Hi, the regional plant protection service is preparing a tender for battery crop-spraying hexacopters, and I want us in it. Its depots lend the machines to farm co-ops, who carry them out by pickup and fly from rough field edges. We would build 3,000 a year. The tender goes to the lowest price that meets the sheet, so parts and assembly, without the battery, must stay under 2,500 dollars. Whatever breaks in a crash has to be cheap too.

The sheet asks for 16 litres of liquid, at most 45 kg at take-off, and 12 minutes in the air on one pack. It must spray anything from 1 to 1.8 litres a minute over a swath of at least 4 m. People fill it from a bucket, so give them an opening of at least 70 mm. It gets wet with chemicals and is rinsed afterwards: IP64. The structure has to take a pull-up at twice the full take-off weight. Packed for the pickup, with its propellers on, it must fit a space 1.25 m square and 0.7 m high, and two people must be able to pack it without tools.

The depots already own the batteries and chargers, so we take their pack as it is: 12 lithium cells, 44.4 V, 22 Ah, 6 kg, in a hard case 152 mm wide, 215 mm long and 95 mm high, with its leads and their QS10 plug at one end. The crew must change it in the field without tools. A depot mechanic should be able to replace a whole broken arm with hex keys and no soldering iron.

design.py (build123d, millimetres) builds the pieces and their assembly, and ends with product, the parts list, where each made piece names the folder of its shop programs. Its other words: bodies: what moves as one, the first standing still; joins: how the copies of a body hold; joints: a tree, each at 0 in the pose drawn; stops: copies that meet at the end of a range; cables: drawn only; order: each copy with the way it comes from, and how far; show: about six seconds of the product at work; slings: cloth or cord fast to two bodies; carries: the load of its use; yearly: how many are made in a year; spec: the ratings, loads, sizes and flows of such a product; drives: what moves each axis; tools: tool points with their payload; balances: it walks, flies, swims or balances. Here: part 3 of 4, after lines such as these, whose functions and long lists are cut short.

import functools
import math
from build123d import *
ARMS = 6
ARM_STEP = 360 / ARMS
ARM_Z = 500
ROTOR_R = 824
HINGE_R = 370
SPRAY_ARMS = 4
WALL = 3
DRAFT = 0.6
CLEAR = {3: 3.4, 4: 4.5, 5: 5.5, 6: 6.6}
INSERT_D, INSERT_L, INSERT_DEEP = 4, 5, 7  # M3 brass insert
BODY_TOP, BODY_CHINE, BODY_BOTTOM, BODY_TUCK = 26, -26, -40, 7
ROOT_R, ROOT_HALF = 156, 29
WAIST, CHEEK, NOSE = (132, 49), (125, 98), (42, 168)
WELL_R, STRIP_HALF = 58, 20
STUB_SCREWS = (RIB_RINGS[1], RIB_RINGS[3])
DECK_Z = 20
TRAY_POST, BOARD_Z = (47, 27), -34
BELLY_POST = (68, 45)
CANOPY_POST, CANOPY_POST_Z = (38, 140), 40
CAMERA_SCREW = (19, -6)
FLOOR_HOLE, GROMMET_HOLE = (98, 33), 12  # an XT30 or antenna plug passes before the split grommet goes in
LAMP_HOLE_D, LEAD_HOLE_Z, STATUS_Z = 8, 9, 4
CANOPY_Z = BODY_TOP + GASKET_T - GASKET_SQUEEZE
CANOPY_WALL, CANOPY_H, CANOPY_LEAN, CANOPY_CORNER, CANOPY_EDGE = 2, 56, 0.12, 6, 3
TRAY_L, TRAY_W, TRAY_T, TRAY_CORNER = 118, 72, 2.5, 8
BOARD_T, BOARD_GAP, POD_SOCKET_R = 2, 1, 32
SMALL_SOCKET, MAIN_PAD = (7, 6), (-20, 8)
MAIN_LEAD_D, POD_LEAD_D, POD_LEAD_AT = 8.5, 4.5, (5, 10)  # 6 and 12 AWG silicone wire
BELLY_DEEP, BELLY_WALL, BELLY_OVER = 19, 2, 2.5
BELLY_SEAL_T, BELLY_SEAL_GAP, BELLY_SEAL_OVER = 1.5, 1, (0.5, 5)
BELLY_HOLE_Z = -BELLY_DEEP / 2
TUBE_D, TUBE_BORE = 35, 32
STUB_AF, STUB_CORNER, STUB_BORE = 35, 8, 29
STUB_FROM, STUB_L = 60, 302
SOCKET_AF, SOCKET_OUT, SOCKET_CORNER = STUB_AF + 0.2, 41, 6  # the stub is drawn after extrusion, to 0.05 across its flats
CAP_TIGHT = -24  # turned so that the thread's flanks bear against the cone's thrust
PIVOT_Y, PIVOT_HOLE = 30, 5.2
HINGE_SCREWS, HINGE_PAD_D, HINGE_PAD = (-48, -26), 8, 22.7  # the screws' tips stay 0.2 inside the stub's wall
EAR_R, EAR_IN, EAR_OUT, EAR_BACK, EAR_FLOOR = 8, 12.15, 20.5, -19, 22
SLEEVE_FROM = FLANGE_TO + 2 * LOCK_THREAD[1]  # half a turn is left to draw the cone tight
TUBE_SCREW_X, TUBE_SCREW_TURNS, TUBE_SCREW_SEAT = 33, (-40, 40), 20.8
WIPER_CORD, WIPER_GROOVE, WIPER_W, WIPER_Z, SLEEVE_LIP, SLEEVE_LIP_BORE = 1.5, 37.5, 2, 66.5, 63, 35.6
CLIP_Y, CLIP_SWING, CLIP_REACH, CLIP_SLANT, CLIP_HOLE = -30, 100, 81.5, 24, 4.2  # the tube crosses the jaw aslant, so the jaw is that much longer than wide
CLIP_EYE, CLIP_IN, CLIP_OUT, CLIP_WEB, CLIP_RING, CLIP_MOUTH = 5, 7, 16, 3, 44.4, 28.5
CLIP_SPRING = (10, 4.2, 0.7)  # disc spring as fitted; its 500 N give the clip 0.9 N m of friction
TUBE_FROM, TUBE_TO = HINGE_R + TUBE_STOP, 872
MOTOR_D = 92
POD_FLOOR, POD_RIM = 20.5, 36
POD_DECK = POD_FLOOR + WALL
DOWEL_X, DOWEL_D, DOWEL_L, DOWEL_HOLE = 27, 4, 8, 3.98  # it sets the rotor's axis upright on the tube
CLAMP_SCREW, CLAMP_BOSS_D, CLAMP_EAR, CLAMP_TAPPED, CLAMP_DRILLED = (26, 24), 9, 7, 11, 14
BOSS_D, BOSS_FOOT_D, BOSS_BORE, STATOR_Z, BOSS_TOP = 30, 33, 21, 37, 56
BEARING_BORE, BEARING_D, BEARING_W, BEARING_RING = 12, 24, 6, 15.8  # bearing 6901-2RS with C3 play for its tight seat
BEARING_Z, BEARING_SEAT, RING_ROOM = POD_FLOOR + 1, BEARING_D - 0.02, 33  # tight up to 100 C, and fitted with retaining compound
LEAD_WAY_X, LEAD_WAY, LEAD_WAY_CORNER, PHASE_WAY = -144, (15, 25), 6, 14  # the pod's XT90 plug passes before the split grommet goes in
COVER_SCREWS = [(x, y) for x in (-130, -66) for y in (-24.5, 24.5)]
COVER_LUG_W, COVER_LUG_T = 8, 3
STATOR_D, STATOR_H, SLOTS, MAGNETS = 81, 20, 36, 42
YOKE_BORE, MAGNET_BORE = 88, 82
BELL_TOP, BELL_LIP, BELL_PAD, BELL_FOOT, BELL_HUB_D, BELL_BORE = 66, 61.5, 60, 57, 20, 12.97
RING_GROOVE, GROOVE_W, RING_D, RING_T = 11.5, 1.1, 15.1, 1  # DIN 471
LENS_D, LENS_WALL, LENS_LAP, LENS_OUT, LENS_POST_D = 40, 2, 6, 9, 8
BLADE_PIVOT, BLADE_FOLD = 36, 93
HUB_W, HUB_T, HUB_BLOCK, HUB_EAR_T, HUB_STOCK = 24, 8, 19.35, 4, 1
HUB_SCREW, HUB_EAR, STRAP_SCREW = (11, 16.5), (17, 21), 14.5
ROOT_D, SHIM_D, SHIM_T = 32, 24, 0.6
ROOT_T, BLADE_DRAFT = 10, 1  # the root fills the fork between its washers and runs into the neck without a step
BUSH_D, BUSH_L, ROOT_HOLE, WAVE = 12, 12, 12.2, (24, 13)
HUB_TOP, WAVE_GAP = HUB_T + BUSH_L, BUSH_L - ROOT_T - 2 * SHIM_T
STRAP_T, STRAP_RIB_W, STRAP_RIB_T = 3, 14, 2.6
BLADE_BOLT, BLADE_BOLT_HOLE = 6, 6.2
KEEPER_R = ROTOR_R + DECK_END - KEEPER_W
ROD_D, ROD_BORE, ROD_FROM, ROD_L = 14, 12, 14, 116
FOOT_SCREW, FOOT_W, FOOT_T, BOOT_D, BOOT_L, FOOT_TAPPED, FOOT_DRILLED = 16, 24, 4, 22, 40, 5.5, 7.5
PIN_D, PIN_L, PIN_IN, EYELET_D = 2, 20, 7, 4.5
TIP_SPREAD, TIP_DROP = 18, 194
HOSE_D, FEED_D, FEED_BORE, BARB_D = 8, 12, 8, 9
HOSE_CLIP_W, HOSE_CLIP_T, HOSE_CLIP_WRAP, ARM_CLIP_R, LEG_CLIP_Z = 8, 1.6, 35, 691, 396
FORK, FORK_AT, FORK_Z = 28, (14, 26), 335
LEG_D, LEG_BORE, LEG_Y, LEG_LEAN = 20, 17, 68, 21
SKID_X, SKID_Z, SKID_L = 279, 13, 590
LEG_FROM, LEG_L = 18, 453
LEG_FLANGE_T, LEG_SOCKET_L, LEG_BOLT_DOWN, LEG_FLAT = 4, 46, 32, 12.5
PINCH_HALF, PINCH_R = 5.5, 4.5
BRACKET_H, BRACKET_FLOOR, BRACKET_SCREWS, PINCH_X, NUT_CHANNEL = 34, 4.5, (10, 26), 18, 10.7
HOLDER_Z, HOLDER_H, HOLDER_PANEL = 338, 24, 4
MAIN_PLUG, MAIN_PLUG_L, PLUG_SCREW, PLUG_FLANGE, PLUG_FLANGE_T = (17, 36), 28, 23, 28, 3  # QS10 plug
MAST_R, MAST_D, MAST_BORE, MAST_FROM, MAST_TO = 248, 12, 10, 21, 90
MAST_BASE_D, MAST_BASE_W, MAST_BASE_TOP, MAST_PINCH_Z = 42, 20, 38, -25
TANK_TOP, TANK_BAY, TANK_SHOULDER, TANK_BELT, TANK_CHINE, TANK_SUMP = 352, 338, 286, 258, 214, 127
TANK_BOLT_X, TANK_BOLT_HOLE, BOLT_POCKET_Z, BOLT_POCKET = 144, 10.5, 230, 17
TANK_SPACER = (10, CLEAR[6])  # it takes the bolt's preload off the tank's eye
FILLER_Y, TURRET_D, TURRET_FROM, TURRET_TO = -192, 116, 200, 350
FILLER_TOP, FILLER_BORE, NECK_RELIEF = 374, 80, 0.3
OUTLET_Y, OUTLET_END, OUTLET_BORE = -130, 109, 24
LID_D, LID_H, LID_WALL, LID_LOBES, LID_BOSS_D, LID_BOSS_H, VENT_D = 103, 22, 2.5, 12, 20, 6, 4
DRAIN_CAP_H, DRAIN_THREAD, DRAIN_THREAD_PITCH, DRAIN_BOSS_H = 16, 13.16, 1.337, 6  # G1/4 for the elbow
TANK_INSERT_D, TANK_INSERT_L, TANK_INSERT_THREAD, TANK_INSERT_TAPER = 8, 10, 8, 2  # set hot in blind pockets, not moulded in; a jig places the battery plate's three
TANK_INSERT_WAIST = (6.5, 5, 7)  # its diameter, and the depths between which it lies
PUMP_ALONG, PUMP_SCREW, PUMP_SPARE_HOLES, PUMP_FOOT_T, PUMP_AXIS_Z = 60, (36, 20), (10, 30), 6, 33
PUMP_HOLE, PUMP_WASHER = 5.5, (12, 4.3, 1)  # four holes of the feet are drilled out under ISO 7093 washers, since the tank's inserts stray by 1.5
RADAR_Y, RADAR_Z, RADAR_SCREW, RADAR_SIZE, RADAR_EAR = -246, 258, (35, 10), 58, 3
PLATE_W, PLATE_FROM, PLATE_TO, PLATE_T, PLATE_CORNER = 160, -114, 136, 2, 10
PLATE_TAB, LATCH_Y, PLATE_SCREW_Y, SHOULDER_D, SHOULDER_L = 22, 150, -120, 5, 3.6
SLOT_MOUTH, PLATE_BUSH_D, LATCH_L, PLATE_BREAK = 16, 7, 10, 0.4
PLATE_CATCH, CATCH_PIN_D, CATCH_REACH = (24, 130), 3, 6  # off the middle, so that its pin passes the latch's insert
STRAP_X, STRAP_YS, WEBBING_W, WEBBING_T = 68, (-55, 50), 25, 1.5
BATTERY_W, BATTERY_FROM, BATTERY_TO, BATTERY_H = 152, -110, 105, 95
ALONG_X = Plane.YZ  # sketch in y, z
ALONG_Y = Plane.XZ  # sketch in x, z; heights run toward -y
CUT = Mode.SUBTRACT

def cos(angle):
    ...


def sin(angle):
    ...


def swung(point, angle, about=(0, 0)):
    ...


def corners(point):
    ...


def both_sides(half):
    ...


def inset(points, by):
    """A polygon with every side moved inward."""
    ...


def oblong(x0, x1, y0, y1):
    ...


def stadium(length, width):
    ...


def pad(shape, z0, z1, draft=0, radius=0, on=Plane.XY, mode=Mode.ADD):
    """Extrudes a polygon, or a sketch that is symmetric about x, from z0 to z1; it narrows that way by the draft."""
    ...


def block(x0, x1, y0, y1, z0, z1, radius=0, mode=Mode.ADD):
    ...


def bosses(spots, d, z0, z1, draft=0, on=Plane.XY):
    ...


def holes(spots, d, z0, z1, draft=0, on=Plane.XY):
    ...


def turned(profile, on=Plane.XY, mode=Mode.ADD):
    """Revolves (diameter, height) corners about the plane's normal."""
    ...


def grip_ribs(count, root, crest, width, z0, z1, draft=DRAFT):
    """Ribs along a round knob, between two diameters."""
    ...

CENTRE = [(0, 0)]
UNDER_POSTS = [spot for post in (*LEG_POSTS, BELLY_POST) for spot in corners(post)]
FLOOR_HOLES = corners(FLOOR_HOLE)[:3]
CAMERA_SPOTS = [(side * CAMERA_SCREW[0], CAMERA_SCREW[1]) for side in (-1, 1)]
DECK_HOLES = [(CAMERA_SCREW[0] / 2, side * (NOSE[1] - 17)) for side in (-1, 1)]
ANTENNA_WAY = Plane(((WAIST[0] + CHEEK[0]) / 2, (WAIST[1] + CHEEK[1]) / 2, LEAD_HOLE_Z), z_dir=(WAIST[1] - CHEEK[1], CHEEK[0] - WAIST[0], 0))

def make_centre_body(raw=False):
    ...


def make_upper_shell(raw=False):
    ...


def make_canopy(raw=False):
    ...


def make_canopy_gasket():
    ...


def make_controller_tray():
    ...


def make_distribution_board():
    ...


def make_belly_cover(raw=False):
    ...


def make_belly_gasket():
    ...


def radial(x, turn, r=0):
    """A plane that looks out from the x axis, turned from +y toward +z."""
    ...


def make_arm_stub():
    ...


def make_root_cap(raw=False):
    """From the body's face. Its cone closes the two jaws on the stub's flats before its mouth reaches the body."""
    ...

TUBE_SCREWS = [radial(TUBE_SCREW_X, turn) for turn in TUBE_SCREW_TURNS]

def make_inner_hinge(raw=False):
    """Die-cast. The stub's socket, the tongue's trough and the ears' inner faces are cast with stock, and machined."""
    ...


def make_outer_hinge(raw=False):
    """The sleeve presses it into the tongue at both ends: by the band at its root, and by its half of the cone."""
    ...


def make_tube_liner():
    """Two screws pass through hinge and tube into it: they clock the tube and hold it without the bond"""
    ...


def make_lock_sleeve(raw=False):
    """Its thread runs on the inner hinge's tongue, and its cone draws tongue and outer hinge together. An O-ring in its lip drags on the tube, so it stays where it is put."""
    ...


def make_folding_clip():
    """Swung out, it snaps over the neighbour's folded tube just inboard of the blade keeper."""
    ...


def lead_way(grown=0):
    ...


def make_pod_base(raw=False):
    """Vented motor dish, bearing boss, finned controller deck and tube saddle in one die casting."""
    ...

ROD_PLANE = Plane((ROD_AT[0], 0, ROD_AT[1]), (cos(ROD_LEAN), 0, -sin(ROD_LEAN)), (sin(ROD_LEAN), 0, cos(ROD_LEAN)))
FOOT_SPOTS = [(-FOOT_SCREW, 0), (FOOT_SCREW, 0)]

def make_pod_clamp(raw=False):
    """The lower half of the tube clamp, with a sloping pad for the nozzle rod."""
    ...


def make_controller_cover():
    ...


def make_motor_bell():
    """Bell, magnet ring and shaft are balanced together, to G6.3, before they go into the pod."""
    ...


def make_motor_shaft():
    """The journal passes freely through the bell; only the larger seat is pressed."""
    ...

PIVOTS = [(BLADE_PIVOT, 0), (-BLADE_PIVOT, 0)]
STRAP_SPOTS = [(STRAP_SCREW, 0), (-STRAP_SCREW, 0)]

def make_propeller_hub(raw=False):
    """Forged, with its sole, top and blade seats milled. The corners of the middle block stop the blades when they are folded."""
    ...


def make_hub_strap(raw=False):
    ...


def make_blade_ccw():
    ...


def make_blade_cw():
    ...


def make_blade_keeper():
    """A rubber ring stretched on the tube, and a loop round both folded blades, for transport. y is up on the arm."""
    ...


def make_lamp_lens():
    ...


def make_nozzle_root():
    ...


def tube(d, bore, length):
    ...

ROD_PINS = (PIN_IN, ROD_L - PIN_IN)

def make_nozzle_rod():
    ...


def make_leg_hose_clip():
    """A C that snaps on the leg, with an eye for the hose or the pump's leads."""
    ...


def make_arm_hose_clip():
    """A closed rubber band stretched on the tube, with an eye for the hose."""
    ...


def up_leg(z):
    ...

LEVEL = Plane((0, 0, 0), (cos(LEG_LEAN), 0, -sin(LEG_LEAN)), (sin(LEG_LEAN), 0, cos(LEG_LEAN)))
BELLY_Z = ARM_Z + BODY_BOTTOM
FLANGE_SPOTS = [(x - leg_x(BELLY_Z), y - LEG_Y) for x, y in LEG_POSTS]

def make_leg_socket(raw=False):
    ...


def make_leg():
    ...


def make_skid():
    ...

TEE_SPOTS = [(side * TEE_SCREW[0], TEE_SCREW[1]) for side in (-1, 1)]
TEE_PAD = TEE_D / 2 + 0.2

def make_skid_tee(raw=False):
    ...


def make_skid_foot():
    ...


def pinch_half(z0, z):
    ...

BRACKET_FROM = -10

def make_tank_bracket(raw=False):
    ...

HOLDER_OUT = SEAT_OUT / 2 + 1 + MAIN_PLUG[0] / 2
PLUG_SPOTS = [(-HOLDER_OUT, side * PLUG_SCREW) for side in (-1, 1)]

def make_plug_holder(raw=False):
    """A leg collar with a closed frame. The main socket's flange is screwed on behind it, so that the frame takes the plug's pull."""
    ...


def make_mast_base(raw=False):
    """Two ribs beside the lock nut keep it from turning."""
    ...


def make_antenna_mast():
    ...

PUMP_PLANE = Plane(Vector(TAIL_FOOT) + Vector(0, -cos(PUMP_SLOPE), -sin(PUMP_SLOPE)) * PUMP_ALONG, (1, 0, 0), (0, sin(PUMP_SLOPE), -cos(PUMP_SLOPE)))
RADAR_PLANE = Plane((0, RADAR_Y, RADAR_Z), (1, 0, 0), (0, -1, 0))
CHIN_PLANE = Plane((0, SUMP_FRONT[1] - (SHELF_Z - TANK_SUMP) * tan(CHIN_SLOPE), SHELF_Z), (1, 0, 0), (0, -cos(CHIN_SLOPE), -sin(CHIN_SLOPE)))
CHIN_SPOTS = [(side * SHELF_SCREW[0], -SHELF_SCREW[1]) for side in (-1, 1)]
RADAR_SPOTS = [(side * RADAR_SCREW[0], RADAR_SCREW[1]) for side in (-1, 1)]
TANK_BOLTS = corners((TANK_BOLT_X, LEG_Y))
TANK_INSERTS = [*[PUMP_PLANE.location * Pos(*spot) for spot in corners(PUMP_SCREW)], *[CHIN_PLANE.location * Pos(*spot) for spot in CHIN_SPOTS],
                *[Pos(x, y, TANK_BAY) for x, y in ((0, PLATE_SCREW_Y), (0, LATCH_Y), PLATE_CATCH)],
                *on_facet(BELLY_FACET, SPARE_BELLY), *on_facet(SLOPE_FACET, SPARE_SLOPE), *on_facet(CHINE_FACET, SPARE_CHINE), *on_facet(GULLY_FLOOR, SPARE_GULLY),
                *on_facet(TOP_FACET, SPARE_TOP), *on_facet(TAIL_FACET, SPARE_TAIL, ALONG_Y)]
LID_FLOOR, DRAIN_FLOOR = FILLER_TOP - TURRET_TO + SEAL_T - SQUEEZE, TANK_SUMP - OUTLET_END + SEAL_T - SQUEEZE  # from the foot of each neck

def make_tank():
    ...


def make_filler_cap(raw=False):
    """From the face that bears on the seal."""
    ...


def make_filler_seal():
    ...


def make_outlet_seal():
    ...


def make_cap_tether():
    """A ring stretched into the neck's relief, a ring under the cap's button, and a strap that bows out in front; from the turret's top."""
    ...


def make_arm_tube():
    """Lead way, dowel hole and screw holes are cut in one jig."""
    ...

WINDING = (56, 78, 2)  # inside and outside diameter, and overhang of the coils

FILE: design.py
def make_stator():
    inner, outer, over = WINDING
    with BuildPart() as part:
        turned([(BOSS_D + 0.05, 0), (inner, 0), (inner, -over), (outer, -over), (outer, 0), (STATOR_D, 0), (STATOR_D, STATOR_H), (outer, STATOR_H), (outer, STATOR_H + over - 0.3),
                (inner, STATOR_H + over - 0.3), (inner, BOSS_TOP - STATOR_Z), (BOSS_D + 0.05, BOSS_TOP - STATOR_Z)])
        with BuildSketch(Plane.XY.offset(-over)):
            with PolarLocations(STATOR_D / 2 - 5, SLOTS):
                Rectangle(12, 1.2)
            with PolarLocations((BOSS_D + inner) / 4 + 1, 6, 30):
                Circle(4.5)
        extrude(amount=2 * STATOR_H, mode=CUT)
    return part.part


def make_magnet_ring():
    with BuildPart() as part:
        turned([(MAGNET_BORE, 0), (MOTOR_D, 0), (MOTOR_D, BELL_LIP - STATOR_Z), (YOKE_BORE, BELL_LIP - STATOR_Z), (YOKE_BORE, STATOR_H), (MAGNET_BORE, STATOR_H)])
        with BuildSketch():
            with PolarLocations(MAGNET_BORE / 2, MAGNETS):
                Rectangle(YOKE_BORE - MAGNET_BORE - 0.4, 1.2)
        extrude(amount=STATOR_H, mode=CUT)
    return part.part


def make_bearing_inner_ring():
    return tube(BEARING_RING, BEARING_BORE, BEARING_W)


def make_bearing_outer_ring():
    with BuildPart() as part:
        turned([(BEARING_RING + 0.1, 0.3), (BEARING_D - 3.8, 0.3), (BEARING_D - 3.8, 0), (BEARING_D, 0), (BEARING_D, BEARING_W), (BEARING_D - 3.8, BEARING_W),
                (BEARING_D - 3.8, BEARING_W - 0.3), (BEARING_RING + 0.1, BEARING_W - 0.3)])
    return part.part


def make_retaining_ring():
    lugs = [swung((7.4, 0), side * 17) for side in (1, -1)]
    with BuildPart() as part:
        add(tube(RING_D, RING_GROOVE, RING_T))
        bosses(lugs, 3.2, 0, RING_T)
        holes(lugs, 1.7, 0, RING_T)
        block(0, RING_D, -0.4, 0.4, 0, RING_T, mode=CUT)
    return part.part


def make_bearing_spring():
    """A wave spring at its fitted height. It lifts the rotor against its circlip, as the thrust does, and keeps 40 N on both bearings"""
    return tube(BEARING_RING, BEARING_BORE + 0.2, BELL_FOOT - BOSS_TOP)


def make_clip_spring():
    return tube(*CLIP_SPRING)


def make_pod_dowel():
    with BuildPart() as part:
        bosses(CENTRE, DOWEL_D, 0, DOWEL_L)
        chamfer(part.edges().filter_by(GeomType.CIRCLE), 0.4)
    return part.part


def make_sleeve_ring():
    with BuildPart() as part:
        Torus((TUBE_D + WIPER_CORD) / 2, WIPER_CORD / 2)
    return part.part


def make_arm_bung():
    """It shuts the stub's bore round the three leads, and keeps spray out of the board's well"""
    y, z = POD_LEAD_AT
    with BuildPart() as part:
        turned([(0, -2), (STUB_BORE + 4, -2), (STUB_BORE + 4, 0), (STUB_BORE, 0), (STUB_BORE + 1.8, 2), (STUB_BORE + 1.8, 3), (STUB_BORE - 1, 6), (0, 6)], ALONG_X)
        holes([(y, z), (-y, z)], POD_LEAD_D, -2, 6, on=ALONG_X)
        holes([(0, z)], 2, -2, 6, on=ALONG_X)
    return part.part


def make_blade_washer():
    return tube(SHIM_D, ROOT_HOLE, SHIM_T)


def make_blade_bush():
    return tube(BUSH_D, BLADE_BOLT_HOLE, BUSH_L)


def make_wave_washer():
    """At its fitted height"""
    return tube(*WAVE, WAVE_GAP)


def case(size, radius=3, ports=()):
    """An electronic unit's case on z = 0; ports are (x, side, width) plugs at its ends."""
    w, l, h = size
    with BuildPart() as part:
        block(-w / 2, w / 2, -l / 2, l / 2, 0, h, radius)
        chamfer(part.faces().sort_by(Axis.Z)[-1].edges(), 0.8)
        for x, side, wide in ports:
            block(x - wide / 2, x + wide / 2, side * l / 2, side * (l / 2 + PORT_OUT), h / 2 - 3, h / 2 + 3)
    return part.part


PORT_OUT = 4
ESC, ESC_X = (78, 35, 18), -94
PILOT, POWER_UNIT, RECEIVER, CAN_HUB, POSITIONER = (48, 72, 22), (28, 44, 13), (32, 44, 12), (44, 44, 14), (60, 40, 18)
POWER_UNIT_X, RECEIVER_X, DECK_UNIT_Y = 40, -42, 121


def make_speed_controller():
    return case(ESC, 2)


def make_flight_controller():
    return case(PILOT, 4, [(0, 1, 40), (0, -1, 40)])


def make_power_module():
    return case(POWER_UNIT, 2, [(-4, 1, 12), (-4, -1, 12)])


def make_receiver():
    return case(RECEIVER, 2, [(6, 1, 12), (6, -1, 12)])


def make_can_hub():
    return case(CAN_HUB, 3, [(0, -1, 36)])


def make_positioning_module():
    with BuildPart() as part:
        add(case(POSITIONER, 4, [(0, 1, 20)]))
        bosses([(y, 9) for y in (-10, 10)], 6.5, POSITIONER[0] / 2, POSITIONER[0] / 2 + 5, on=ALONG_X)
    return part.part


def make_lamp_module():
    with BuildPart() as part:
        turned([(3, -3), (6, -3), (6, 0), (28, 0), (28, 1.6), (6, 1.6), (6, 3), (3, 3)])
        bosses([swung((9.5, 0), 90 * k) for k in range(4)], 4, 1.6, 3)
    return part.part


CAMERA_FOOT, CAMERA_OUT, CAMERA_Z, LAMP_X, LAMP_D = 3.5, 24, 18, 31, 16

def make_camera():
    """Camera and two lamps in one bar; its back lies on y = 0."""
    with BuildPart() as part:
        pad(both_sides([(40, CAMERA_Z - 15), (44, CAMERA_Z), (38, CAMERA_Z + 15), (16, CAMERA_Z + 20)]), CAMERA_FOOT, CAMERA_OUT, 3, 5, ALONG_Y)
        chamfer(part.faces().sort_by(Axis.Y)[0].edges(), 1.5)
        pad(oblong(-26, 26, CAMERA_SCREW[1] - 6, CAMERA_Z + 4), 0, CAMERA_FOOT, radius=4, on=ALONG_Y)
        bosses([(0, CAMERA_Z)], 20, CAMERA_OUT, CAMERA_OUT + 4, 10, ALONG_Y)
        holes([(0, CAMERA_Z)], 12, CAMERA_OUT + 4, CAMERA_OUT + 2, 40, ALONG_Y)
        holes([(side * LAMP_X, CAMERA_Z) for side in (-1, 1)], LAMP_D, CAMERA_OUT, CAMERA_OUT - 3, on=ALONG_Y)
        holes(CAMERA_SPOTS, CLEAR[3], 0, CAMERA_FOOT, on=ALONG_Y)
    return part.part


def make_camera_lamp():
    with BuildPart() as part:
        turned([(0, 0), (LAMP_D, 0), (LAMP_D, 3), (LAMP_D - 4, 4.5), (0, 4.5)])
    return part.part


def make_status_lamp():
    with BuildPart() as part:
        pad(both_sides([(11, -11), (16, 11)]), 0, 7, 12, 4)
    return part.part


def make_antenna():
    with BuildPart() as part:
        turned([(0, 0), (MAST_D + 0.1, 0), (MAST_D + 0.1, -8), (MAST_D + 5, -8), (MAST_D + 8, -3), (50, -3), (55, 0), (55, 4), (50, 7.5), (34, 9), (0, 9)])
    return part.part


RADAR_T = 18


def make_radar():
    with BuildPart() as part:
        add(case((RADAR_SIZE, RADAR_SIZE, RADAR_T), 4))
        bosses([(-12, RADAR_T / 2)], 9, -RADAR_SIZE / 2, -RADAR_SIZE / 2 - 6, 8, ALONG_X)
        x, y = RADAR_SCREW
        pad(both_sides([(x - 8, y - 19), (x + 9, y), (x - 10, y + 21)]), 0, RADAR_EAR, radius=5)
        holes(RADAR_SPOTS, CLEAR[3], 0, RADAR_EAR)
    return part.part


POD_PLUG, SMALL_PLUG = (10, 21, 15), (10, 5, 9)  # XT90 and XT30: each half's size


def connector(size, male):
    """One half of a two-pole plug; two cut corners key the nose that enters the socket."""
    w, l, h = size
    key = min(w, l) / 4
    shell = both_sides([(w / 2, -l / 2), (w / 2, l / 2 - key), (w / 2 - key, l / 2)])
    with BuildPart() as part:
        pad(shell, 0, h)
        if male:
            pad(inset(shell, 1), 0, -h / 2)
        else:
            pad(inset(shell, 1), h, h / 2, mode=CUT)
    return part.part


def make_pod_socket():
    return connector(POD_PLUG, False)


def make_pod_plug():
    return connector(POD_PLUG, True)


def make_small_socket():
    return connector(SMALL_PLUG, False)


def make_small_plug():
    return connector(SMALL_PLUG, True)


def make_main_socket():
    face = (MAIN_PLUG_L - HOLDER_PANEL) / 2
    with BuildPart() as part:
        add(connector((*MAIN_PLUG, MAIN_PLUG_L), False))
        block(-6, 6, -PLUG_FLANGE, PLUG_FLANGE, face - PLUG_FLANGE_T, face, 4)
        holes([(0, z) for _, z in PLUG_SPOTS], CLEAR[3], 0, face)
    return part.part


def make_main_plug():
    return connector((*MAIN_PLUG, MAIN_PLUG_L), True)


def make_battery():
    with BuildPart() as part:
        pad(oblong(-BATTERY_W / 2, BATTERY_W / 2, 0, BATTERY_H), -BATTERY_TO, -BATTERY_FROM, radius=8, on=ALONG_Y)
        with BuildSketch(ALONG_Y.offset(-BATTERY_FROM)):
            with Locations((0, BATTERY_H / 2)):
                with GridLocations(20, 21, 7, 4):
                    Rectangle(17, 18)
        extrude(amount=-3, mode=CUT)
    return part.part


def make_battery_strap():
    """From the battery plate's underside: through its two slots and over the battery."""
    t = WEBBING_T
    with BuildPart() as part:
        pad(oblong(-BATTERY_W / 2 - t, BATTERY_W / 2 + t, PLATE_T, PLATE_T + BATTERY_H + t), -WEBBING_W / 2, WEBBING_W / 2, radius=6, on=ALONG_Y)
        pad(oblong(-STRAP_X - 1.9, STRAP_X + 1.9, -t, PLATE_T + 1), -WEBBING_W / 2, WEBBING_W / 2, on=ALONG_Y)
        block(-BATTERY_W / 2 + 2, BATTERY_W / 2 - 2, -WEBBING_W / 2, WEBBING_W / 2, PLATE_T, PLATE_T + 3)
        pad(oblong(-BATTERY_W / 2, BATTERY_W / 2, PLATE_T, PLATE_T + BATTERY_H), -WEBBING_W, WEBBING_W, radius=8, on=ALONG_Y, mode=CUT)
        block(-STRAP_X - 0.4, STRAP_X + 0.4, -WEBBING_W, WEBBING_W, 0, PLATE_T + 1, mode=CUT)
    return part.part


def make_plate_screw():
    """Its shoulder seats on the insert, so that the battery plate slides under its head."""
    with BuildPart() as part:
        turned([(0, -6), (4, -6), (4, 0), (SHOULDER_D, 0), (SHOULDER_D, SHOULDER_L), (11, SHOULDER_L), (11, SHOULDER_L + 2), (10, SHOULDER_L + 2.5), (0, SHOULDER_L + 2.5)])
        with BuildSketch(Plane.XY.offset(SHOULDER_L + 0.5)):
            RegularPolygon(1.25, 6, major_radius=False)
        extrude(amount=2, mode=CUT)
    return part.part


def make_plate_latch():
    with BuildPart() as part:
        turned([(0, -LATCH_L), (4, -LATCH_L), (4, 0), (12, 0), (12, 2), (9, 3), (9, 9), (15, 10), (15, 16), (13, 17), (0, 17)])
    return part.part


def make_plate_catch():
    """Clinched into the battery plate. Its spring drives the pin into the tank's insert when the plate is home; the knob lifts it"""
    with BuildPart() as part:
        turned([(0, -CATCH_REACH), (CATCH_PIN_D - 1, -CATCH_REACH), (CATCH_PIN_D, 0.5 - CATCH_REACH), (CATCH_PIN_D, 0), (PLATE_BUSH_D + 0.1, 0), (PLATE_BUSH_D + 0.1, PLATE_T),
                (10, PLATE_T), (10, 11), (5, 11), (5, 12), (12, 12), (12, 17), (0, 17)])
    return part.part


PUMP_MOTOR_D, PUMP_BACK, PUMP_PORT_Y, PUMP_PORT_X = 50, -50, 52, 40


def barbs(half, on):
    """A pipe with two barbs at each end, for the feed hose."""
    end = [(BARB_D, half - 8), (BARB_D + 0.7, half - 8), (BARB_D, half - 4), (BARB_D + 0.7, half - 4), (BARB_D - 1, half), (0, half)]
    turned([*end, *[(d, -z) for d, z in end[::-1]]], on)


def make_pump():
    """Motor, valve head and feet; z points away from the tank, y toward the head."""
    z = PUMP_AXIS_Z
    with BuildPart() as part:
        bosses([(0, z)], PUMP_MOTOR_D, -PUMP_BACK, -6, on=ALONG_Y)
        pad(both_sides([(24, 6), (21, 62), (13, 72)]), z - 20, z + 22, radius=4)
        pad(both_sides([(21, 9), (18, 52), (8, 60)]), z + 22, z + 27, 5, 4)
        bosses([(-8, 44), (8, 44), (-7, 21), (7, 21)], 13, z + 27, z + 31, 8)
        bosses([(-17, 12), (17, 12), (-16, 34), (16, 34), (0, 56)], 5, z + 27, z + 29, 15)
        for side in (-1, 1):
            block(side * (PUMP_SCREW[0] - 9), side * (PUMP_SCREW[0] + 7), -36, 36, 0, PUMP_FOOT_T, 4)
        for y in (-34, 2):
            block(5 - PUMP_SCREW[0], PUMP_SCREW[0] - 5, y, y + 6, 3, z)
        barbs(PUMP_PORT_X, Plane((0, PUMP_PORT_Y, z), z_dir=(1, 0, 0)))
        holes([(PUMP_PORT_Y, z)], 7, -PUMP_PORT_X, PUMP_PORT_X, on=ALONG_X)
        holes(corners(PUMP_SCREW), PUMP_HOLE, 0, PUMP_FOOT_T)
        holes([spot for y in PUMP_SPARE_HOLES for spot in corners((PUMP_SCREW[0], y))], CLEAR[4], 0, PUMP_FOOT_T)
        holes([(0, z)], 41, -PUMP_BACK - 5, 4, on=ALONG_Y)
        holes([(0, z)], 6.1, -PUMP_BACK - 2, -32, on=ALONG_Y)
        holes([(0, z)], 20, -15.8, -26.2, on=ALONG_Y)
    return part.part


def make_pump_washer():
    return tube(*PUMP_WASHER)


def make_pump_rotor():
    """Bell, shaft and the eccentric that works the diaphragm"""
    with BuildPart() as part:
        bosses(CENTRE, 6, -PUMP_BACK - 2.1, -31.9, on=ALONG_Y)
        bosses(CENTRE, 40, -PUMP_BACK - 6, 5, on=ALONG_Y)
        bosses([(0, 1.5)], 16, -16, -26, on=ALONG_Y)
    return part.part


FITTING_ARM, SEAT = 26, 13  # from a fitting's centre to its mouth and to the hose's end


def fitting(*ports):
    """A push fitting; each port is a direction and its hose's diameter."""
    with BuildPart() as part:
        Sphere(max(d for _, d in ports) / 2 + 3.5)
        for way, d in ports:
            turned([(0, 0), (d + 4, 0), (d + 4, 10), (d + 8, 12), (d + 8, FITTING_ARM - 4), (d + 3, FITTING_ARM - 4), (d + 3, FITTING_ARM - 2), (d + 7, FITTING_ARM - 2),
                    (d + 7, FITTING_ARM), (0, FITTING_ARM)], Plane((0, 0, 0), z_dir=way))
        Sphere(max(d for _, d in ports) / 2 - 0.5, mode=CUT)
        for way, d in ports:
            turned([(0, 0), (d - 3, 0), (d - 3, SEAT), (d, SEAT), (d, FITTING_ARM), (0, FITTING_ARM)], Plane((0, 0, 0), z_dir=way), CUT)
    return part.part


def make_pump_elbow():
    return fitting(((1, 0, 0), FEED_D), ((0, 1, 0), FEED_D))


def make_pump_tee():
    return fitting(((1, 0, 0), HOSE_D), ((-1, 0, 0), HOSE_D), ((0, 1, 0), FEED_D))


def make_arm_tee():
    return fitting(((0, 0, -1), HOSE_D), *[((0, side * sin(FORK), cos(FORK)), HOSE_D) for side in (-1, 1)])


UNION_HALF = 15


def make_hose_union():
    with BuildPart() as part:
        half = [(HOSE_D - 3, 3), (HOSE_D, 3), (HOSE_D, UNION_HALF), (14, UNION_HALF), (14, 4), (11, 3)]
        turned([*half, *[(d, -z) for d, z in half[::-1]]])
    return part.part


DRAIN_DROP = 16


def make_outlet_elbow():
    with BuildPart() as part:
        add(fitting(((1, 0, 0), FEED_D)))
        turned([(0, 6), (13, 6), (13, DRAIN_DROP - 5), (19, DRAIN_DROP - 5), (19, DRAIN_DROP), (DRAIN_THREAD, DRAIN_DROP), (DRAIN_THREAD, DRAIN_DROP + 8), (0, DRAIN_DROP + 8)])
        holes(CENTRE, 8, 0, DRAIN_DROP + 8)
    return part.part


METER_HALF, METER_SEAT = 31, 19
PUMP_HOSE_L, METER_HOSE_L, TEE_HOSE_L = 44, 78, 130


def make_flow_meter():
    with BuildPart() as part:
        bosses([(6, 0)], 36, -11, 11)
        bosses([swung((18, 0), 45 + 90 * k, (6, 0)) for k in range(4)], 7, 6, 12)
        block(5, 7, -12, 12, 11, 12)
        barbs(METER_HALF, ALONG_Y)
        holes(CENTRE, 7, -METER_HALF, METER_HALF, on=ALONG_Y)
        holes([(6, 0)], 31, -8.5, 8.5)
    return part.part


def make_pump_hose():
    return tube(FEED_D, FEED_BORE, PUMP_HOSE_L)


def make_meter_hose():
    return tube(FEED_D, FEED_BORE, METER_HOSE_L)


def make_tee_hose():
    return tube(FEED_D, FEED_BORE, TEE_HOSE_L)


FILTER_RIM = 1.5


def make_outlet_filter():
    """A slotted strainer thimble whose rim lies inside the outlet's seal, between neck and cap"""
    with BuildPart() as part:
        turned([(OUTLET_BORE - 5, 0), (OUTLET_BORE + 3, 0), (OUTLET_BORE + 3, FILTER_RIM), (OUTLET_BORE - 0.4, FILTER_RIM), (OUTLET_BORE - 0.4, 3.5), (OUTLET_BORE - 3, 4.5), (OUTLET_BORE - 6, 32), (0, 32), (0, 31), (OUTLET_BORE - 8, 31)])
        with Locations((0, 0, 17)):
            with PolarLocations(OUTLET_BORE / 2 - 2, 12):
                Box(8, 1, 24, mode=CUT)
    return part.part


NOZZLE_INLET = (-17, 6)


def make_nozzle_body():
    """Socket for the rod, hose inlet, drip-stop valve and two bayonet outlets; from the rod's end."""
    drop = ROD_FROM + ROD_L - TIP_DROP
    x, top = NOZZLE_INLET
    tips = [(0, -TIP_SPREAD), (0, TIP_SPREAD)]
    with BuildPart() as part:
        turned([(0, 0), (ROD_D + 0.1, 0), (ROD_D + 0.1, 14), (ROD_D + 5, 14), (ROD_D + 6, -20), (16, -22), (16, -27), (23, -28), (23, -41), (16, -43), (16, drop + 10), (0, drop + 10)])
        bosses([(0, -11)], 16, 0, -26, on=ALONG_X)
        bosses([(0, -11)], 24, -25, -35, 4, ALONG_X)
        bosses([(x, 0)], 13, -9, top)
        pad(stadium(2 * TIP_SPREAD + 17, 17), drop + 9, drop + 18, on=Plane.XY.rotated((0, 0, 90)))
        bosses(tips, 15, drop, drop + 9)
        holes([(0, PIN_IN)], PIN_D, -ROD_D, ROD_D, on=ALONG_Y)
        holes([(x, 0)], HOSE_D, top, top - 8)
        holes([(x, 0)], 5, top, -11)
        holes([(0, -11)], 6, 4, x - 4, on=ALONG_X)
        holes(CENTRE, 5, -11, drop + 13.5)
        holes([(0, drop + 13.5)], 6, -TIP_SPREAD - 3.5, TIP_SPREAD + 3.5, on=ALONG_Y)
        holes(tips, 5, drop, drop + 13.5)
    return part.part


def make_rod_pin():
    with BuildPart() as part:
        bosses(CENTRE, PIN_D + 0.04, -PIN_L / 2, PIN_L / 2, on=ALONG_Y)
        holes(CENTRE, PIN_D - 0.8, -PIN_L / 2, PIN_L / 2, on=ALONG_Y)
    return part.part


def make_foot_eyelet():
    """The screw clamps it to the pod; its flange squeezes the silicone foot by 0.5."""
    with BuildPart() as part:
        turned([(3.2, 0), (EYELET_D, 0), (EYELET_D, 0.5 - FOOT_T), (8, 0.5 - FOOT_T), (8, -FOOT_T), (3.2, -FOOT_T)])
    return part.part


def make_nozzle_cap():
    with BuildPart() as part:
        turned([(15, 8), (24, 8), (24, -7), (18, -13), (10, -13), (10, -2), (15, -2)])
        grip_ribs(4, 22, 33, 4, 8, -7, 3)
    return part.part


def make_nozzle_tip():
    with BuildPart() as part:
        turned([(5, 0), (15, 0), (15, -2), (10, -2), (10, -15), (7, -18), (1.2, -18), (1.2, -15), (5, -12)])
        pad([(0, -16), (1, -18), (-1, -18)], -6, 6, on=ALONG_Y, mode=CUT)
    return part.part


def grommet(panel, lip, rim):
    """A thin lip closes round the lead."""
    d, top = GROMMET_HOLE, panel + 1.5
    with BuildPart() as part:
        turned([(d - 3, -1.5), (rim, -1.5), (rim, 0), (d, 0), (d, panel), (rim, panel), (rim, top), (lip, top), (lip, top - 1), (d - 3, top - 1)])
    return part.part


def make_pod_grommet():
    """Its sleeve reaches into the arm tube and keeps the leads off the carbon's edge"""
    with BuildPart() as part:
        for grown, z0, z1 in ((0, 10, POD_DECK), (1.3, POD_FLOOR - 1.5, POD_FLOOR), (1.3, POD_DECK, POD_DECK + 1.5)):
            pad(lead_way(grown), z0, z1, radius=LEAD_WAY_CORNER + grown)
        pad(lead_way(-1.5), 0, POD_RIM, radius=LEAD_WAY_CORNER - 1.5, mode=CUT)
    return part.part


def make_floor_grommet():
    return grommet(WALL, 3, GROMMET_HOLE + 2.6)


def make_belly_grommet():
    return grommet(BELLY_WALL, MAIN_LEAD_D - 0.5, GROMMET_HOLE + 1.8)


def make_tank_insert():
    """The melt fills its knurl, which keeps it from turning, and its waist, which keeps it from pulling out."""
    waist, start, end = TANK_INSERT_WAIST
    with BuildPart() as part:
        bosses(CENTRE, TANK_INSERT_D + 0.1, 0, -TANK_INSERT_L, TANK_INSERT_TAPER)
        add(Pos(0, 0, -end) * tube(2 * TANK_INSERT_D, waist, end - start), mode=CUT)
        holes(CENTRE, 4, 0, -TANK_INSERT_THREAD)
    return part.part


def make_tank_spacer():
    return tube(*TANK_SPACER, TANK_BELT - BOLT_POCKET_Z)


def make_plate_bush():
    """Clinched into the battery plate from below, so that the latch clamps metal on metal"""
    with BuildPart() as part:
        turned([(CLEAR[4], -WEBBING_T), (12, -WEBBING_T), (14, 0), (PLATE_BUSH_D + 0.1, 0), (PLATE_BUSH_D + 0.1, PLATE_T), (CLEAR[4], PLATE_T)])
    return part.part


def make_vent_valve():
    """Buttoned into the filler cap. It lets air in as the tank empties, holds the liquid when the aircraft pitches and blows off at 0.03 bar"""
    with BuildPart() as part:
        turned([(0, -5.5), (1.2, -5.5), (5, -1), (9, -1), (9, 0), (VENT_D, 0), (VENT_D, LID_WALL), (7, LID_WALL), (5, LID_WALL + 0.8), (2.4, LID_WALL + 0.8), (2.4, -2), (0, -5)])
    return part.part


def make_tank_washer():
    return tube(22, CLEAR[6], 2)


def make_insert():
    with BuildPart() as part:
        turned([(3, 0), (INSERT_D, 0), (INSERT_D, -INSERT_L), (3, -INSERT_L)])
    return part.part


# Head diameter, head height and key of each standard screw; flats and heights of each lock nut
HEADS = {"ISO4762": {3: (5.5, 3, 2.5), 4: (7, 4, 3), 5: (8.5, 5, 4), 6: (10, 6, 5)},
         "ISO7380": {2.5: (4.7, 1.4, 1.5), 3: (5.7, 1.65, 2), 4: (7.6, 2.2, 2.5), 5: (9.5, 2.75, 3), 6: (10.5, 3.3, 4)}}
NUTS = {3: (5.5, 2.4, 4), 4: (7, 3.2, 5), 5: (8, 4.7, 6.2), 6: (10, 5.2, 7)}


@functools.cache
def screw(name):
    standard, size = name.split()
    d, length = map(float, size.lstrip("M").split("x"))
    head, high, key = HEADS[standard][d]
    crown = [(head, high * 0.9), (head * 0.9, high)] if standard == "ISO4762" else [(head, high * 0.2), (head * 0.8, high * 0.65), (head * 0.48, high)]
    with BuildPart() as part:
        turned([(0, -length), (d * 0.78, -length), (d, d * 0.12 - length), (d, 0), (head, 0), *crown, (0, high)])
        with BuildSketch(Plane.XY.offset(high)):
            RegularPolygon(key / 2, 6, major_radius=False)
        extrude(amount=-high * 0.55, mode=CUT)
    return part.part


@functools.cache
def nut(d):
    flats, hexagon, high = NUTS[d]
    with BuildPart() as part:
        with BuildSketch():
            RegularPolygon(flats / 2, 6, major_radius=False)
        extrude(amount=hexagon)
        bosses(CENTRE, flats * 0.94, hexagon, high, 15)
        holes(CENTRE, d, 0, high)
    return part.part


# ---------------------------------------------------------------- Places

FLIP = Rot(180, 0, 0)
Z_TO_X, Z_TO_Y, Z_TO_FRONT = Rot(0, 90, 0), Rot(-90, 0, 0), Rot(90, 0, 0)


def each(frames, *places):
    return [frame * place for frame in frames for place in places]


def at_spots(spots, z, turn=Location()):
    return [Pos(x, y, z) * turn for x, y in spots]


BODY_AT = Pos(0, 0, ARM_Z)
ARM_AT = [BODY_AT * Rot(0, 0, ARM_STEP * k) for k in range(ARMS)]
HINGE_AT = each(ARM_AT, Pos(HINGE_R, 0, 0))
POD_AT = each(ARM_AT, Pos(ROTOR_R, 0, 0))
HUB_AT = each(POD_AT, Pos(0, 0, BELL_TOP) * Rot(0, 0, 90))
BLADE_Z = HUB_TOP - SHIM_T - ROOT_T / 2
FOLDED = [Pos(BLADE_PIVOT, 0, BLADE_Z) * Rot(0, 0, BLADE_FOLD), Pos(-BLADE_PIVOT, 0, BLADE_Z) * Rot(0, 0, 180 - BLADE_FOLD)]
BEARING_AT = each(POD_AT, Pos(0, 0, BEARING_Z), Pos(0, 0, BOSS_TOP - BEARING_W))
LENS_AT = each(ARM_AT, Pos(TUBE_TO, 0, 0) * Z_TO_X)
ROD_FOOT_AT = each(POD_AT[:SPRAY_ARMS], ROD_PLANE.location)
NOZZLE_TOP = -ROD_FROM - ROD_L
# Every fan lies across the line of flight
TIP_AT = [foot * Pos(0, side * TIP_SPREAD, -TIP_DROP) * Rot(0, 0, 90 - ARM_STEP * k) for k, foot in enumerate(ROD_FOOT_AT) for side in (-1, 1)]
UNION_AT = each(POD_AT[:SPRAY_ARMS], Pos(-66, 0, -70) * Rot(0, -40, 0))
SIDES = [Rot(0, 0, 0), Rot(0, 0, 180)]
SKID_AT = each(SIDES, Pos(SKID_X, 0, SKID_Z) * Rot(0, -LEG_LEAN, 0))
LEG_AT = each(SKID_AT, Pos(0, -LEG_Y, 0), Pos(0, LEG_Y, 0))  # right front, right rear, left rear, left front
LEG_SOCKET_AT = each(LEG_AT, Pos(0, 0, up_leg(BELLY_Z)))
BRACKET_AT = each(LEG_AT, Pos(0, 0, up_leg(TANK_BELT)))
CLIPPED_LEGS = (0, 3, 1)
LEG_CLIP_AT = [LEG_AT[k] * Pos(0, 0, up_leg(LEG_CLIP_Z)) * Rot(0, 0, 90) for k in CLIPPED_LEGS]
HOLDER_AT = LEG_AT[2] * Pos(0, 0, up_leg(HOLDER_Z)) * Rot(0, 0, 180)
MAIN_SOCKET_AT = HOLDER_AT * Pos(-HOLDER_OUT, -MAIN_PLUG_L / 2, 0) * Z_TO_Y
MAST_AT = ARM_AT[1] * Pos(MAST_R, 0, 0)
BOARD_AT = BODY_AT * Pos(0, 0, BOARD_Z - BOARD_T)
BELLY_AT = Pos(0, 0, BELLY_Z - BELLY_SEAL_GAP)
GROMMET_AT = [*at_spots(FLOOR_HOLES, BELLY_Z + WALL, FLIP), *at_spots(DECK_HOLES, ARM_Z + DECK_Z - WALL), BODY_AT * ANTENNA_WAY.offset(WALL).location * FLIP]
POD_SOCKET_AT = each(ARM_AT, Pos(POD_SOCKET_R, 0, BOARD_Z))
SMALL_SOCKET_AT = each([BODY_AT], *at_spots(corners(SMALL_SOCKET), BOARD_Z))
TRAY_TOP = BODY_AT * Pos(0, 0, BODY_TOP + TRAY_T)
CAMERA_AT = BODY_AT * Pos(0, -NOSE[1], 0)
LID_AT = Pos(0, FILLER_Y, TURRET_TO + LID_FLOOR)
DRAIN_AT = Pos(0, OUTLET_Y, TANK_SUMP - DRAIN_FLOOR)
DRAIN_ELBOW_AT = DRAIN_AT * Pos(0, 0, -WALL - DRAIN_BOSS_H - DRAIN_DROP) * Rot(0, 0, 195)
PUMP_AT = PUMP_PLANE.location
ELBOW_X, FEED_RUN, FEED_TILT = 85, SEAT + METER_HOSE_L + METER_SEAT, 10
FEED_AT = PUMP_AT * Pos(0, PUMP_PORT_Y, PUMP_AXIS_Z) * Rot(-FEED_TILT, 0, 0)
ELBOW_AT = [FEED_AT * Pos(-ELBOW_X, 0, 0), FEED_AT * Pos(ELBOW_X, 0, 0) * Rot(0, 180, 0)]
METER_AT = FEED_AT * Pos(-ELBOW_X, FEED_RUN, 0)
PUMP_TEE_AT = FEED_AT * Pos(ELBOW_X, TEE_HOSE_L + 2 * SEAT, 0) * Rot(0, 0, 180)
ARM_TEE_AT = [LEG_AT[k] * Pos(FORK_AT[0], side * FORK_AT[1], up_leg(FORK_Z)) for k, side in ((0, 1), (3, -1))]
RADAR_AT = RADAR_PLANE.location
CAMERA_INSERT_Y = 0.1 - NOSE[1]
INSERT_AT = each([BODY_AT], *at_spots(UNDER_POSTS, BODY_BOTTOM, FLIP), *at_spots(corners(TRAY_POST), BOARD_Z, FLIP), *at_spots(corners(TRAY_POST), BODY_TOP),
                 *at_spots(corners(CANOPY_POST), CANOPY_POST_Z), *[Pos(x, CAMERA_INSERT_Y, z) * Z_TO_FRONT for x, z in CAMERA_SPOTS])


def across(x, z, half, side):
    """A screw's head (side 1) or its nut (side -1) on a clamp that closes along y."""
    return Pos(x, -side * half, z) * (Z_TO_FRONT if side > 0 else Z_TO_Y)


def pinches(side):
    return [*each(BRACKET_AT, *[across(PINCH_X, z, pinch_half(BRACKET_FROM, z), side) for z in BRACKET_SCREWS]),
            HOLDER_AT * across(PINCH_X, 0, PINCH_HALF, -side), MAST_AT * across(0, MAST_PINCH_Z, PINCH_HALF, side),
            *each(LEG_AT, *[Rot(0, 0, 90) * across(y, z, PINCH_HALF, side) for y, z in TEE_SPOTS])]


def leg_bolts(side):
    return each(LEG_SOCKET_AT, across(0, -LEG_BOLT_DOWN, LEG_FLAT, side))


STRAP_TOP = HUB_TOP + STRAP_T + STRAP_RIB_T
SCREWS = {  # stainless; those without a lock nut take medium threadlocker
    "Stub screw": ("ISO7380 M3x6", each(ARM_AT, *[radial(r, turn, SOCKET_OUT / 2).location for r in STUB_SCREWS for turn in (90, 270)])),
    "Hinge screw": ("ISO7380 M3x8", each(HINGE_AT, *[radial(x, 90 * k, HINGE_PAD).location for k in range(4) for x in HINGE_SCREWS])),
    "Pivot bolt": ("ISO7380 M5x50", each(HINGE_AT, Pos(0, PIVOT_Y, EAR_OUT))),
    "Tube screw": ("ISO7380 M4x8", each(HINGE_AT, *[face.offset(TUBE_SCREW_SEAT).location for face in TUBE_SCREWS])),
    "Clip bolt": ("ISO7380 M4x40", each(HINGE_AT, Pos(0, CLIP_Y, CLIP_OUT))),
    "Clamp screw": ("ISO4762 M4x16", each(POD_AT, *at_spots(corners(CLAMP_SCREW), -CLAMP_EAR, FLIP))),
    "Cover screw": ("ISO7380 M3x6", each(POD_AT, *at_spots(COVER_SCREWS, POD_DECK + COVER_LUG_T))),
    "Hub screw": ("ISO4762 M3x10", each(HUB_AT, *at_spots(corners(HUB_SCREW), HUB_EAR_T))),
    "Strap screw": ("ISO4762 M4x16", each(HUB_AT, *at_spots(STRAP_SPOTS, STRAP_TOP))),
    "Blade bolt": (f"ISO4762 M{BLADE_BOLT}x25", each(HUB_AT, *at_spots(PIVOTS, STRAP_TOP))),
    "Lens screw": ("ISO7380 M3x10", each(LENS_AT, Pos(0, 0, LENS_OUT))),
    "Nozzle screw": ("ISO7380 M3x8", each(ROD_FOOT_AT, *at_spots(FOOT_SPOTS, -FOOT_T, FLIP))),
    "Socket screw": ("ISO7380 M3x8", each(LEG_SOCKET_AT, *each([LEVEL.location], *at_spots(FLANGE_SPOTS, -LEG_FLANGE_T, FLIP)))),
    "Leg bolt": ("ISO4762 M3x30", leg_bolts(1)),
    "Pinch screw": ("ISO4762 M3x16", pinches(1)),
    "Plug screw": ("ISO7380 M3x12", each([HOLDER_AT], *[across(x, z, HOLDER_PANEL / 2 + PLUG_FLANGE_T, 1) for x, z in PLUG_SPOTS])),
    "Skid screw": ("ISO7380 M3x30", each(LEG_AT, Pos(TEE_PAD, 0, 0) * Z_TO_X)),
    "Tank bolt": ("ISO7380 M6x45", at_spots(TANK_BOLTS, BOLT_POCKET_Z - 2, FLIP)),
    "Pump screw": ("ISO7380 M4x12", each([PUMP_AT], *at_spots(corners(PUMP_SCREW), PUMP_FOOT_T + PUMP_WASHER[2]))),
    "Radar screw": ("ISO7380 M3x10", each([RADAR_AT], *at_spots(RADAR_SPOTS, RADAR_EAR))),
    "Bracket screw": ("ISO7380 M4x8", each([CHIN_PLANE.location], *at_spots(CHIN_SPOTS, PLATE_T))),
    "Board screw": ("ISO7380 M3x6", each([BOARD_AT], *at_spots(corners(TRAY_POST), 0, FLIP))),
    "Belly screw": ("ISO7380 M3x8", each([BELLY_AT], *at_spots(corners(BELLY_POST), -BELLY_WALL, FLIP))),
    "Tray screw": ("ISO7380 M3x8", each([TRAY_TOP], *at_spots(corners(TRAY_POST), 0))),
    "Camera screw": ("ISO7380 M3x8", each([CAMERA_AT], *[Pos(x, -CAMERA_FOOT, z) * Z_TO_FRONT for x, z in CAMERA_SPOTS])),
    "Canopy screw": ("ISO4762 M3x8", each([BODY_AT], *at_spots(corners(CANOPY_POST), CANOPY_POST_Z + CANOPY_WALL))),
}
LOCK_NUTS = {
    "Pivot nut": (5, each(HINGE_AT, Pos(0, PIVOT_Y, -EAR_OUT) * FLIP)),
    "Clip nut": (4, each(HINGE_AT, Pos(0, CLIP_Y, -CLIP_OUT - CLIP_SPRING[2]) * FLIP)),
    "Leg nut": (3, leg_bolts(-1)),
    "Pinch nut": (3, pinches(-1)),
    "Plug nut": (3, each([HOLDER_AT], *[across(x, z, HOLDER_PANEL / 2, -1) for x, z in PLUG_SPOTS])),
    "Skid nut": (3, each(LEG_AT, Pos(-TEE_PAD, 0, 0) * Z_TO_X * FLIP)),
    "Radar nut": (3, each([RADAR_AT], *at_spots(RADAR_SPOTS, -PLATE_T, FLIP))),
    "Tank nut": (6, at_spots(TANK_BOLTS, TANK_BELT + BRACKET_FLOOR)),
}


def copies(piece, frames, *places):
    return [place * piece for place in (each(frames, *places) if places else frames)]


def screws(name):
    return copies(screw(SCREWS[name][0]), SCREWS[name][1])


def nuts(name):
    return copies(nut(LOCK_NUTS[name][0]), LOCK_NUTS[name][1])


if __name__ == "__main__":
    assembly = Compound(children=[
        BODY_AT * make_centre_body(),  # Centre body-1
        BODY_AT * make_upper_shell(),  # Upper shell-1
        *copies(make_insert(), INSERT_AT),  # Insert
        BODY_AT * Pos(0, 0, BODY_TOP) * make_canopy_gasket(),  # Canopy gasket-1
        BODY_AT * Pos(0, 0, CANOPY_Z) * make_canopy(),  # Canopy-1
        BODY_AT * Pos(0, 0, BODY_TOP) * make_controller_tray(),  # Controller tray-1
        TRAY_TOP * make_flight_controller(),  # Flight controller-1
        TRAY_TOP * Pos(POWER_UNIT_X, 0, 0) * make_power_module(),  # Power module-1
        TRAY_TOP * Pos(RECEIVER_X, 0, 0) * make_receiver(),  # Receiver-1
        BODY_AT * Pos(0, DECK_UNIT_Y, DECK_Z) * make_can_hub(),  # CAN hub-1

        BODY_AT * Pos(0, -DECK_UNIT_Y, DECK_Z) * make_positioning_module(),  # Positioning module-1
        BOARD_AT * make_distribution_board(),  # Distribution board-1
        *copies(make_pod_socket(), POD_SOCKET_AT),  # Pod socket
        *copies(make_pod_plug(), POD_SOCKET_AT, Pos(0, 0, POD_PLUG[2])),  # Pod plug
        *copies(make_small_socket(), SMALL_SOCKET_AT),  # Small socket
        *copies(make_small_plug(), SMALL_SOCKET_AT, Pos(0, 0, SMALL_PLUG[2])),  # Small plug
        BELLY_AT * make_belly_cover(),  # Belly cover-1
        BELLY_AT * make_belly_gasket(),  # Belly gasket-1
        *copies(make_belly_grommet(), [BELLY_AT * Pos(0.15 - WELL_R - BELLY_OVER, side * MAIN_PAD[1], BELLY_HOLE_Z) * Z_TO_X for side in (-1, 1)]),  # Belly grommet
        *copies(make_floor_grommet(), GROMMET_AT),  # Floor grommet
        CAMERA_AT * make_camera(),  # Camera-1
        *copies(make_camera_lamp(), [CAMERA_AT * Pos(side * LAMP_X, 3 - CAMERA_OUT, CAMERA_Z) * Z_TO_FRONT for side in (-1, 1)]),  # Camera lamp
        BODY_AT * Pos(0, NOSE[1], 0) * Rot(DRAFT, 0, 0) * Pos(0, 0, STATUS_Z) * Rot(0, 0, 180) * Z_TO_FRONT * make_status_lamp(),  # Status lamp-1
        MAST_AT * make_mast_base(),  # Mast base-1
        MAST_AT * Pos(0, 0, MAST_FROM) * make_antenna_mast(),  # Antenna mast-1
        MAST_AT * Pos(0, 0, MAST_TO) * make_antenna(),  # Antenna-1
        *copies(make_arm_stub(), ARM_AT, Pos(STUB_FROM, 0, 0)),  # Arm stub
        *copies(make_arm_bung(), ARM_AT, Pos(WELL_R, 0, 0)),  # Arm bung
        *copies(make_root_cap(), ARM_AT, ALONG_X.offset(ROOT_R).location * Rot(0, 0, CAP_TIGHT)),  # Root cap
        *copies(make_inner_hinge(), HINGE_AT),  # Inner hinge
        *copies(make_outer_hinge(), HINGE_AT),  # Outer hinge
        *copies(make_lock_sleeve(), HINGE_AT, ALONG_X.offset(SLEEVE_FROM).location),  # Lock sleeve
        *copies(make_sleeve_ring(), HINGE_AT, ALONG_X.offset(SLEEVE_FROM + WIPER_Z).location),  # Sleeve ring
        *copies(make_folding_clip(), HINGE_AT, Pos(0, CLIP_Y, 0) * Rot(0, 0, 180)),  # Folding clip
        *copies(make_clip_spring(), HINGE_AT, Pos(0, CLIP_Y, -CLIP_OUT) * FLIP),  # Clip spring
        *copies(make_arm_tube(), ARM_AT, Pos(TUBE_FROM, 0, 0)),  # Arm tube
        *copies(make_tube_liner(), HINGE_AT),  # Tube liner
        *copies(make_pod_base(), POD_AT),  # Pod base
        *copies(make_pod_dowel(), POD_AT, Pos(DOWEL_X, 0, POD_DECK - DOWEL_L)),  # Pod dowel
        *copies(make_pod_clamp(), POD_AT),  # Pod clamp
        *copies(make_pod_grommet(), POD_AT),  # Pod grommet
        *copies(make_speed_controller(), POD_AT, Pos(ESC_X, 0, POD_DECK)),  # Speed controller
        *copies(make_controller_cover(), POD_AT, Pos(0, 0, POD_DECK)),  # Controller cover
        *copies(make_stator(), POD_AT, Pos(0, 0, STATOR_Z)),  # Stator
        *copies(make_magnet_ring(), POD_AT, Pos(0, 0, STATOR_Z)),  # Magnet ring
        *copies(make_motor_bell(), POD_AT, Rot(0, 0, 90)),  # Motor bell
        *copies(make_motor_shaft(), POD_AT),  # Motor shaft
        *copies(make_bearing_outer_ring(), BEARING_AT),  # Bearing outer ring
        *copies(make_bearing_inner_ring(), BEARING_AT),  # Bearing inner ring
        *copies(make_retaining_ring(), POD_AT, Pos(0, 0, BEARING_Z - RING_T)),  # Retaining ring
        *copies(make_bearing_spring(), POD_AT, Pos(0, 0, BOSS_TOP)),  # Bearing spring
        *copies(make_propeller_hub(), HUB_AT),  # Propeller hub
        *copies(make_hub_strap(), HUB_AT, Pos(0, 0, HUB_TOP)),  # Hub strap
        *copies(make_blade_ccw(), HUB_AT[::2], *FOLDED),  # Blade CCW
        *copies(make_blade_cw(), HUB_AT[1::2], *FOLDED),  # Blade CW
        *copies(make_blade_washer(), HUB_AT, *at_spots(PIVOTS, HUB_T + WAVE_GAP), *at_spots(PIVOTS, HUB_TOP - SHIM_T)),  # Blade washer
        *copies(make_blade_bush(), HUB_AT, *at_spots(PIVOTS, HUB_T)),  # Blade bush
        *copies(make_wave_washer(), HUB_AT, *at_spots(PIVOTS, HUB_T)),  # Wave washer
        *copies(make_blade_keeper(), ARM_AT, ALONG_X.offset(KEEPER_R).location),  # Blade keeper
        *copies(make_lamp_lens(), LENS_AT),  # Lamp lens
        *copies(make_lamp_module(), LENS_AT),  # Lamp module
        *copies(make_nozzle_root(), ROD_FOOT_AT),  # Nozzle root
        *copies(make_nozzle_rod(), ROD_FOOT_AT, Pos(0, 0, NOZZLE_TOP)),  # Nozzle rod
        *copies(make_rod_pin(), ROD_FOOT_AT, *[Pos(0, 0, NOZZLE_TOP + z) for z in ROD_PINS]),  # Rod pin
        *copies(make_foot_eyelet(), ROD_FOOT_AT, *at_spots(FOOT_SPOTS, 0)),  # Foot eyelet
        *copies(make_nozzle_body(), ROD_FOOT_AT, Pos(0, 0, NOZZLE_TOP)),  # Nozzle body
        *copies(make_nozzle_cap(), TIP_AT),  # Nozzle cap
        *copies(make_nozzle_tip(), TIP_AT),  # Nozzle tip
        *copies(make_hose_union(), UNION_AT),  # Hose union
        *copies(make_arm_hose_clip(), ARM_AT[:SPRAY_ARMS], ALONG_X.offset(ARM_CLIP_R).location),  # Arm hose clip
        *copies(make_leg_hose_clip(), LEG_CLIP_AT),  # Leg hose clip
        *copies(make_leg_socket(), LEG_SOCKET_AT),  # Leg socket
        *copies(make_leg(), LEG_AT, Pos(0, 0, LEG_FROM)),  # Leg
        *copies(make_skid_tee(), LEG_AT),  # Skid tee
        *copies(make_skid(), SKID_AT, Pos(0, -SKID_L / 2, 0) * Z_TO_Y),  # Skid
        *copies(make_skid_foot(), SKID_AT, Pos(0, -SKID_L / 2, 0) * Z_TO_Y, Pos(0, SKID_L / 2, 0) * Z_TO_FRONT),  # Skid foot
        *copies(make_tank_bracket(), BRACKET_AT),  # Tank bracket
        HOLDER_AT * make_plug_holder(),  # Plug holder-1
        MAIN_SOCKET_AT * make_main_socket(),  # Main socket-1
        MAIN_SOCKET_AT * Pos(0, 0, MAIN_PLUG_L) * make_main_plug(),  # Main plug-1
        Pos(0, 0, 0) * make_tank(),  # Tank-1
        *copies(make_tank_insert(), TANK_INSERTS),  # Tank insert
        *copies(make_tank_washer(), at_spots(TANK_BOLTS, BOLT_POCKET_Z, FLIP)),  # Tank washer
        *copies(make_tank_spacer(), at_spots(TANK_BOLTS, BOLT_POCKET_Z)),  # Tank spacer
        Pos(0, FILLER_Y, FILLER_TOP) * make_filler_seal(),  # Filler seal-1
        LID_AT * make_filler_cap(),  # Filler cap-1
        LID_AT * Pos(0, 0, LID_BOSS_H) * make_vent_valve(),  # Vent valve-1
        Pos(0, FILLER_Y, TURRET_TO) * make_cap_tether(),  # Cap tether-1
        Pos(0, OUTLET_Y, OUTLET_END - FILTER_RIM) * make_outlet_filter(),  # Outlet filter-1
        DRAIN_AT * make_outlet_seal(),  # Outlet seal-1
